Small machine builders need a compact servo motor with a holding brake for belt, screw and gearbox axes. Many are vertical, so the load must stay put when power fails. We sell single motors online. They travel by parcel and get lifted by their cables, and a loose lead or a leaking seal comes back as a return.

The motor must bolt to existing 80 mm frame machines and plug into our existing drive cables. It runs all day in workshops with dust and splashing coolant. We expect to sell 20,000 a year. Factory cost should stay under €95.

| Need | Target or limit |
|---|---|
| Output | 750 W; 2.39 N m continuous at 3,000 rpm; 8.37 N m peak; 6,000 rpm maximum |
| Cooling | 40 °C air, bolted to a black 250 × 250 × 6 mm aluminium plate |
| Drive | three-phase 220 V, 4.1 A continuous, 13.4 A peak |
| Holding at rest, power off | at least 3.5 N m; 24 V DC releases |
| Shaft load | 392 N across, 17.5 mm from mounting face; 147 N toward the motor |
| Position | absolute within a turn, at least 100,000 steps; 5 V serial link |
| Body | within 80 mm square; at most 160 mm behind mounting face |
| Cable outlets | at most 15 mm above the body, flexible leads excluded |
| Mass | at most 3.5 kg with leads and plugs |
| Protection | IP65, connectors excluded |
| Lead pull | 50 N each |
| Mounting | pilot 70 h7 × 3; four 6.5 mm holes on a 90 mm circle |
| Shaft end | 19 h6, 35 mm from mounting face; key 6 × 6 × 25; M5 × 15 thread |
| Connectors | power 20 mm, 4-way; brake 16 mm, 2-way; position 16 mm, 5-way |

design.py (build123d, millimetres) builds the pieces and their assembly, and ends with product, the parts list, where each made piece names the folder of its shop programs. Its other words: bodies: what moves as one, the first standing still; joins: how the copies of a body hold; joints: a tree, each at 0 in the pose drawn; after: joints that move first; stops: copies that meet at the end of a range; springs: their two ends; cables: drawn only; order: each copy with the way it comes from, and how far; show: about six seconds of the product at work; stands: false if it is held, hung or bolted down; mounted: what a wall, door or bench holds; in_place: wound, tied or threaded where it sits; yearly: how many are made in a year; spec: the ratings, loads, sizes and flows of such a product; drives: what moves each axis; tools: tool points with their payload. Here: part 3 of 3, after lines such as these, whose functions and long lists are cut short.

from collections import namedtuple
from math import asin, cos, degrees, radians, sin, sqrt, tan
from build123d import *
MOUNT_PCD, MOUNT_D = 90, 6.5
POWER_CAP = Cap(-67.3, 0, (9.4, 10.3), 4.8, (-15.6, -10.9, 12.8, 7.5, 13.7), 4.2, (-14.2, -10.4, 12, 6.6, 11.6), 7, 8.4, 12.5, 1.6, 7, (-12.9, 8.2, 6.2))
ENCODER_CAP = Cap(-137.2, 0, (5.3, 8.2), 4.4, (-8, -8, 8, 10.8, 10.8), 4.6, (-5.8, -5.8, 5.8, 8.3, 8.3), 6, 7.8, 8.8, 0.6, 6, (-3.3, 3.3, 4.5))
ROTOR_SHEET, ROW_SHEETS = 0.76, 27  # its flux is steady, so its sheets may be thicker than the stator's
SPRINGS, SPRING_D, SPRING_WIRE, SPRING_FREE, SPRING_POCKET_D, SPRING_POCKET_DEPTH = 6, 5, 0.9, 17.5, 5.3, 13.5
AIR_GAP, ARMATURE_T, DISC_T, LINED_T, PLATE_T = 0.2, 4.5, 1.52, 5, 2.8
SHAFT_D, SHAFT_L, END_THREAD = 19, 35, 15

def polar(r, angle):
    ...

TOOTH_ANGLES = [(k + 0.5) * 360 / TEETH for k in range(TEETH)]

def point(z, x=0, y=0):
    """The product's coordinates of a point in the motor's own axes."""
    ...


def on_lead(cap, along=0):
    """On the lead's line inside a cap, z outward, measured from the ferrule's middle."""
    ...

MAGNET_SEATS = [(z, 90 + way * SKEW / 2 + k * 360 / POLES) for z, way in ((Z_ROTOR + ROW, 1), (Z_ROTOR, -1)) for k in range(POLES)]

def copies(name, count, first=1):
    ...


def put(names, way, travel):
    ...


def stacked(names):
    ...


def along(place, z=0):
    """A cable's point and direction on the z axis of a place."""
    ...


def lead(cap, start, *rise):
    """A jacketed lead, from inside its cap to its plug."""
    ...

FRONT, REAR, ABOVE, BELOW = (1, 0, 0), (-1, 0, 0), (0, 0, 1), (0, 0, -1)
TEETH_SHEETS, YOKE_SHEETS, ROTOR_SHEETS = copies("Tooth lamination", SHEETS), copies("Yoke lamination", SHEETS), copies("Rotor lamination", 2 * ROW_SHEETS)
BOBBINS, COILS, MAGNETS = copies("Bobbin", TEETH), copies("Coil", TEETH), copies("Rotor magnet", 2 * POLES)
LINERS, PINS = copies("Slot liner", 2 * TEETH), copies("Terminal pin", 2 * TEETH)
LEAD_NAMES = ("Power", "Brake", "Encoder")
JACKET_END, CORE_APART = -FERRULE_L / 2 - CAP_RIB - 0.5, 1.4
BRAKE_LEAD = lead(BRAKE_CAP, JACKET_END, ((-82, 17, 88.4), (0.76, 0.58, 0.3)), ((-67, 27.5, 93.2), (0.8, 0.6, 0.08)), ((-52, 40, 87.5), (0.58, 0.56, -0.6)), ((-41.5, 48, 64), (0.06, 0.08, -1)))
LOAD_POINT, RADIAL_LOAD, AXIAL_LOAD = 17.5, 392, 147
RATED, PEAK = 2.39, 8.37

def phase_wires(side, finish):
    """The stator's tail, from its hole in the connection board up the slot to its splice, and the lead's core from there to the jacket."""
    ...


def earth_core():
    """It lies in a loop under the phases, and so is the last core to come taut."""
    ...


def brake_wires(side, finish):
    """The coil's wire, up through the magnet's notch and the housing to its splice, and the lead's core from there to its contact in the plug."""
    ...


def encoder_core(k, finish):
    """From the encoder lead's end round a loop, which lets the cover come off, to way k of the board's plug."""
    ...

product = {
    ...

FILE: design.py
    # Supplies, all from the drive's cabinet:
    #   3 x 220 V, 4.1 A rated and 13.4 A peak: power plug (20 A), power lead (4 x 0.75 mm2), three splices under the cap, tails U V W to the connection board, four coils a phase in star;
    #     earth to its own screw, over a toothed washer on a masked spot of the housing. Fuses, overload guard and torque cut-off are the drive's.
    #   24 V, 0.6 A through the drive's brake relay and its suppressor: brake plug, brake lead (2 x 0.3 mm2), two splices under the cap, brake coil. Without it the springs hold the shaft.
    #   5 V, 0.1 A: encoder plug, encoder lead (5 V, 0 V, RS-485 pair, shield), board plug, encoder board; 3.3 V from its regulator.
    # The cores of the power and encoder leads are drawn from the jacket's end only
    "cables": [
        lead(POWER_CAP, JACKET_END, ((-37, 5.8, 89.8), (0.8, 0.53, 0.28)), ((-28.9, 12, 92.2), (0.76, 0.63, 0.13)), ((-10, 30, 89.5), (0.68, 0.64, -0.35)), ((10, 46.5, 66), (0.42, 0.22, -0.88))),
        BRAKE_LEAD,
        lead(ENCODER_CAP, -7.6, ((-126.5, 3.5, 106), (0.81, 0.36, 0.46)), ((-111, 17.5, 107.5), (0.59, 0.71, -0.38)), ((-95, 45, 85), (-0.05, 0.31, -0.95))),
        *[wire for side, colour in ((1, "blue"), (0, "black"), (-1, "red")) for wire in phase_wires(side, f"{colour} plastic")],
        earth_core(),
        *brake_wires(1, "red plastic"), *brake_wires(-1, "black plastic"),
        *[encoder_core(k, f"{colour} plastic") for k, colour in zip(range(-2, 3), ("red", "black", "blue", "yellow", "grey"))],
    ],
    "order": [
        # The dies do the stacking; each stack is handled as one block from then on
        {"group": "tooth ring", "steps": stacked(TEETH_SHEETS)},
        {"group": "yoke", "steps": stacked(YOKE_SHEETS)},
        {"group": "front stack", "steps": stacked(ROTOR_SHEETS[:ROW_SHEETS][::-1])},
        {"group": "rear stack", "steps": stacked(ROTOR_SHEETS[ROW_SHEETS:][::-1])},
        # The pins are moulded in. Each coil is wound on a mandrel, into its two open liners, whose flaps are then folded over it
        *[{"group": f"wound {bobbin}", "steps": [{"put": [bobbin]}, put(PINS[2 * k:2 * k + 2], REAR, 6), {"put": [coil], "in_place": "wound"},
                                                 {"put": LINERS[2 * k:2 * k + 2], "in_place": "wound"}]} for k, (bobbin, coil) in enumerate(zip(BOBBINS, COILS))],
        # The yoke is warmed and led on by the bobbins' tongues; the board, with its three tails, drops over the pins onto the posts
        {"group": "stator", "steps": [
            {"put": ["@tooth ring"]},
            *[put(f"@wound {bobbin}", (0, *polar(1, angle)), 15) for bobbin, angle in zip(BOBBINS, TOOTH_ANGLES)],
            put("@yoke", FRONT, 53), put("Connection board-1", REAR, 10)]},
        {"group": "rotor", "steps": [
            {"put": ["Shaft-1"]}, put("Balance ring-1", REAR, 110), put("Rotor key-1", ABOVE, 10),
            put("@front stack", REAR, 105), put("@rear stack", REAR, 85), put("Balance ring-2", REAR, 70),
            *[put(magnet, (0, *polar(1, angle)), 10) for magnet, (_, angle) in zip(MAGNETS, MAGNET_SEATS)],
            {"put": ["Rotor band-1"], "in_place": "wound"}, put("Hub key-1", ABOVE, 10), put("Brake hub-1", REAR, 50)]},
        {"group": "flange", "steps": [
            {"put": ["Front flange-1"]}, put(["Front bearing outer ring-1", "Front bearing inner ring-1"], REAR, 25), put("Bore retaining ring-1", REAR, 10),
            put("Front O-ring-1", REAR, 10)]},
        {"group": "disc", "steps": [{"put": ["Disc core-1"]}, put("Brake lining-1", FRONT, 5)]},
        # A mandrel in the magnet's bore centres the disc while the plate is screwed down
        {"group": "brake", "steps": [
            {"put": ["Brake body-1"]}, put("Brake coil-1", FRONT, 20), {"put": ["Coil potting-1"], "in_place": "poured"},
            put(copies("Brake spring", SPRINGS), FRONT, 15), put(copies("Brake spacer", 3), FRONT, 10), put("Armature-1", FRONT, 15),
            put("@disc", FRONT, 15), put("Brake plate-1", FRONT, 10), put(copies("Plate screw", 3), FRONT, 20)]},
        # The shaft's output end stands on the anvil. The brake slides onto the hub, and the rear bearing, pressed on by its inner ring, traps it there
        {"group": "rotor with brake", "steps": [
            {"put": ["@rotor"]}, put("@brake", REAR, 50), put(["Rear bearing outer ring-1", "Rear bearing inner ring-1"], REAR, 20)]},
        # Grease keeps the wave washer on the floor of its seat
        {"group": "shield", "steps": [
            {"put": ["Rear shield-1"]}, put("Rear O-ring-1", FRONT, 10), put("Rear O-ring-2", REAR, 10), put("Brake dowel-1", FRONT, 12), put("Wave washer-1", FRONT, 20)]},
        {"group": "holder", "steps": [{"put": ["Magnet holder-1"]}, put("Sensor magnet-1", REAR, 8)]},
        {"group": "board", "steps": [{"put": ["Encoder board-1"]}, put(["Angle sensor-1", "Encoder socket-1"], FRONT, 8)]},
        {"group": "encoder outlet", "steps": [{"put": ["Encoder cap-1"]}, *[
            {"put": [piece], "path": [list(-along(on_lead(ENCODER_CAP))[1] * 12)]} for piece in ("Small grommet-1", "Small ferrule-2")]]},
        # The stator's three loose tails are drawn up through the slot, and the stator is potted round a mandrel
        {"put": ["Housing-1"]},
        put("@stator", FRONT, 70), put("Phase sleeve-1", ABOVE, 8), {"put": ["Front potting-1", "Rear potting-1"], "in_place": "poured"},
        put("@flange", FRONT, 15), put(copies("Flange screw", 4), FRONT, 20),
        # The rotor is led through the stator between centres, and the coil's two loose wires go out through their hole before the brake enters.
        # A sleeve through the seal's bore backs the front bearing's inner ring and the ram bears on the shaft's tail, so no balls take the force.
        put("@rotor with brake", REAR, 158), put("Shaft retaining ring-1", FRONT, 45),
        # The shield slides over the rear bearing and is turned until its dowel enters the brake, which its three screws then draw onto their seat
        put("@shield", REAR, 25), put(copies("Shield screw", 4), REAR, 20), put(copies("Brake screw", 3), REAR, 25),
        # The greased seal goes in once the shaft runs in both bearings, over a sleeve that covers the keyway
        put("Shaft seal-1", FRONT, 45),
        put("@holder", REAR, 20), put("Encoder screen-1", REAR, 12), put("Encoder carrier-1", REAR, 12), put("@board", REAR, 12),
        put(copies("Board screw", 3), REAR, 20), put("Board plug-1", ABOVE, 8),

        put("Encoder cover-1", REAR, 25), put(copies("Cover screw", 4), REAR, 30), put("Hot surface sign-1", REAR, 10),
        # Each lead comes with its gasket and ferrule on; it is earthed and spliced in the open, and then its cap comes down
        put("Brake sleeve-1", ABOVE, 16), put([f"{name} gasket-1" for name in LEAD_NAMES], ABOVE, 12), put(["Power ferrule-1", "Small ferrule-1"], ABOVE, 12),
        put("Earth washer-1", ABOVE, 8), put("Earth lug-1", ABOVE, 8), put("Earth screw-1", ABOVE, 10),
        put([*copies("Phase splice", 3), *copies("Brake splice", 2)], ABOVE, 10),
        put(["Power cap-1", "Brake cap-1"], ABOVE, 15), put("@encoder outlet", ABOVE, 15), put(copies("Cap screw", 12), ABOVE, 20),
        put([f"{name} plug-1" for name in LEAD_NAMES], (0, 1, 0), 25), put("Output key-1", ABOVE, 10),
    ],
    "show": [
        {"move": {"brake": AIR_GAP}, "seconds": 0.5},
        {"move": {"shaft": 720}, "seconds": 2},
        {"move": {"shaft": 540}, "seconds": 1},
        {"move": {"shaft": 1440}, "seconds": 2},
        {"move": {"brake": 0}, "seconds": 0.5},
    ],
    "stands": False,
    "mounted": ["Front flange-1"],
    "spec": {
        "grams": 3120, "volts": 220, "watts": 750, "ip": 65,
        "mates": [["Front flange-1", f"PCD {MOUNT_PCD}"], ["Shaft-1", "M5"]],
        "loads": [{"on": "Shaft-1", "newtons": RADIAL_LOAD, "way": BELOW, "at": point(LOAD_POINT)},
                  {"on": "Shaft-1", "newtons": AXIAL_LOAD, "way": REAR, "at": point(SHAFT_L)},
                  {"joint": "shaft", "newton_metres": PEAK}],
    },
}
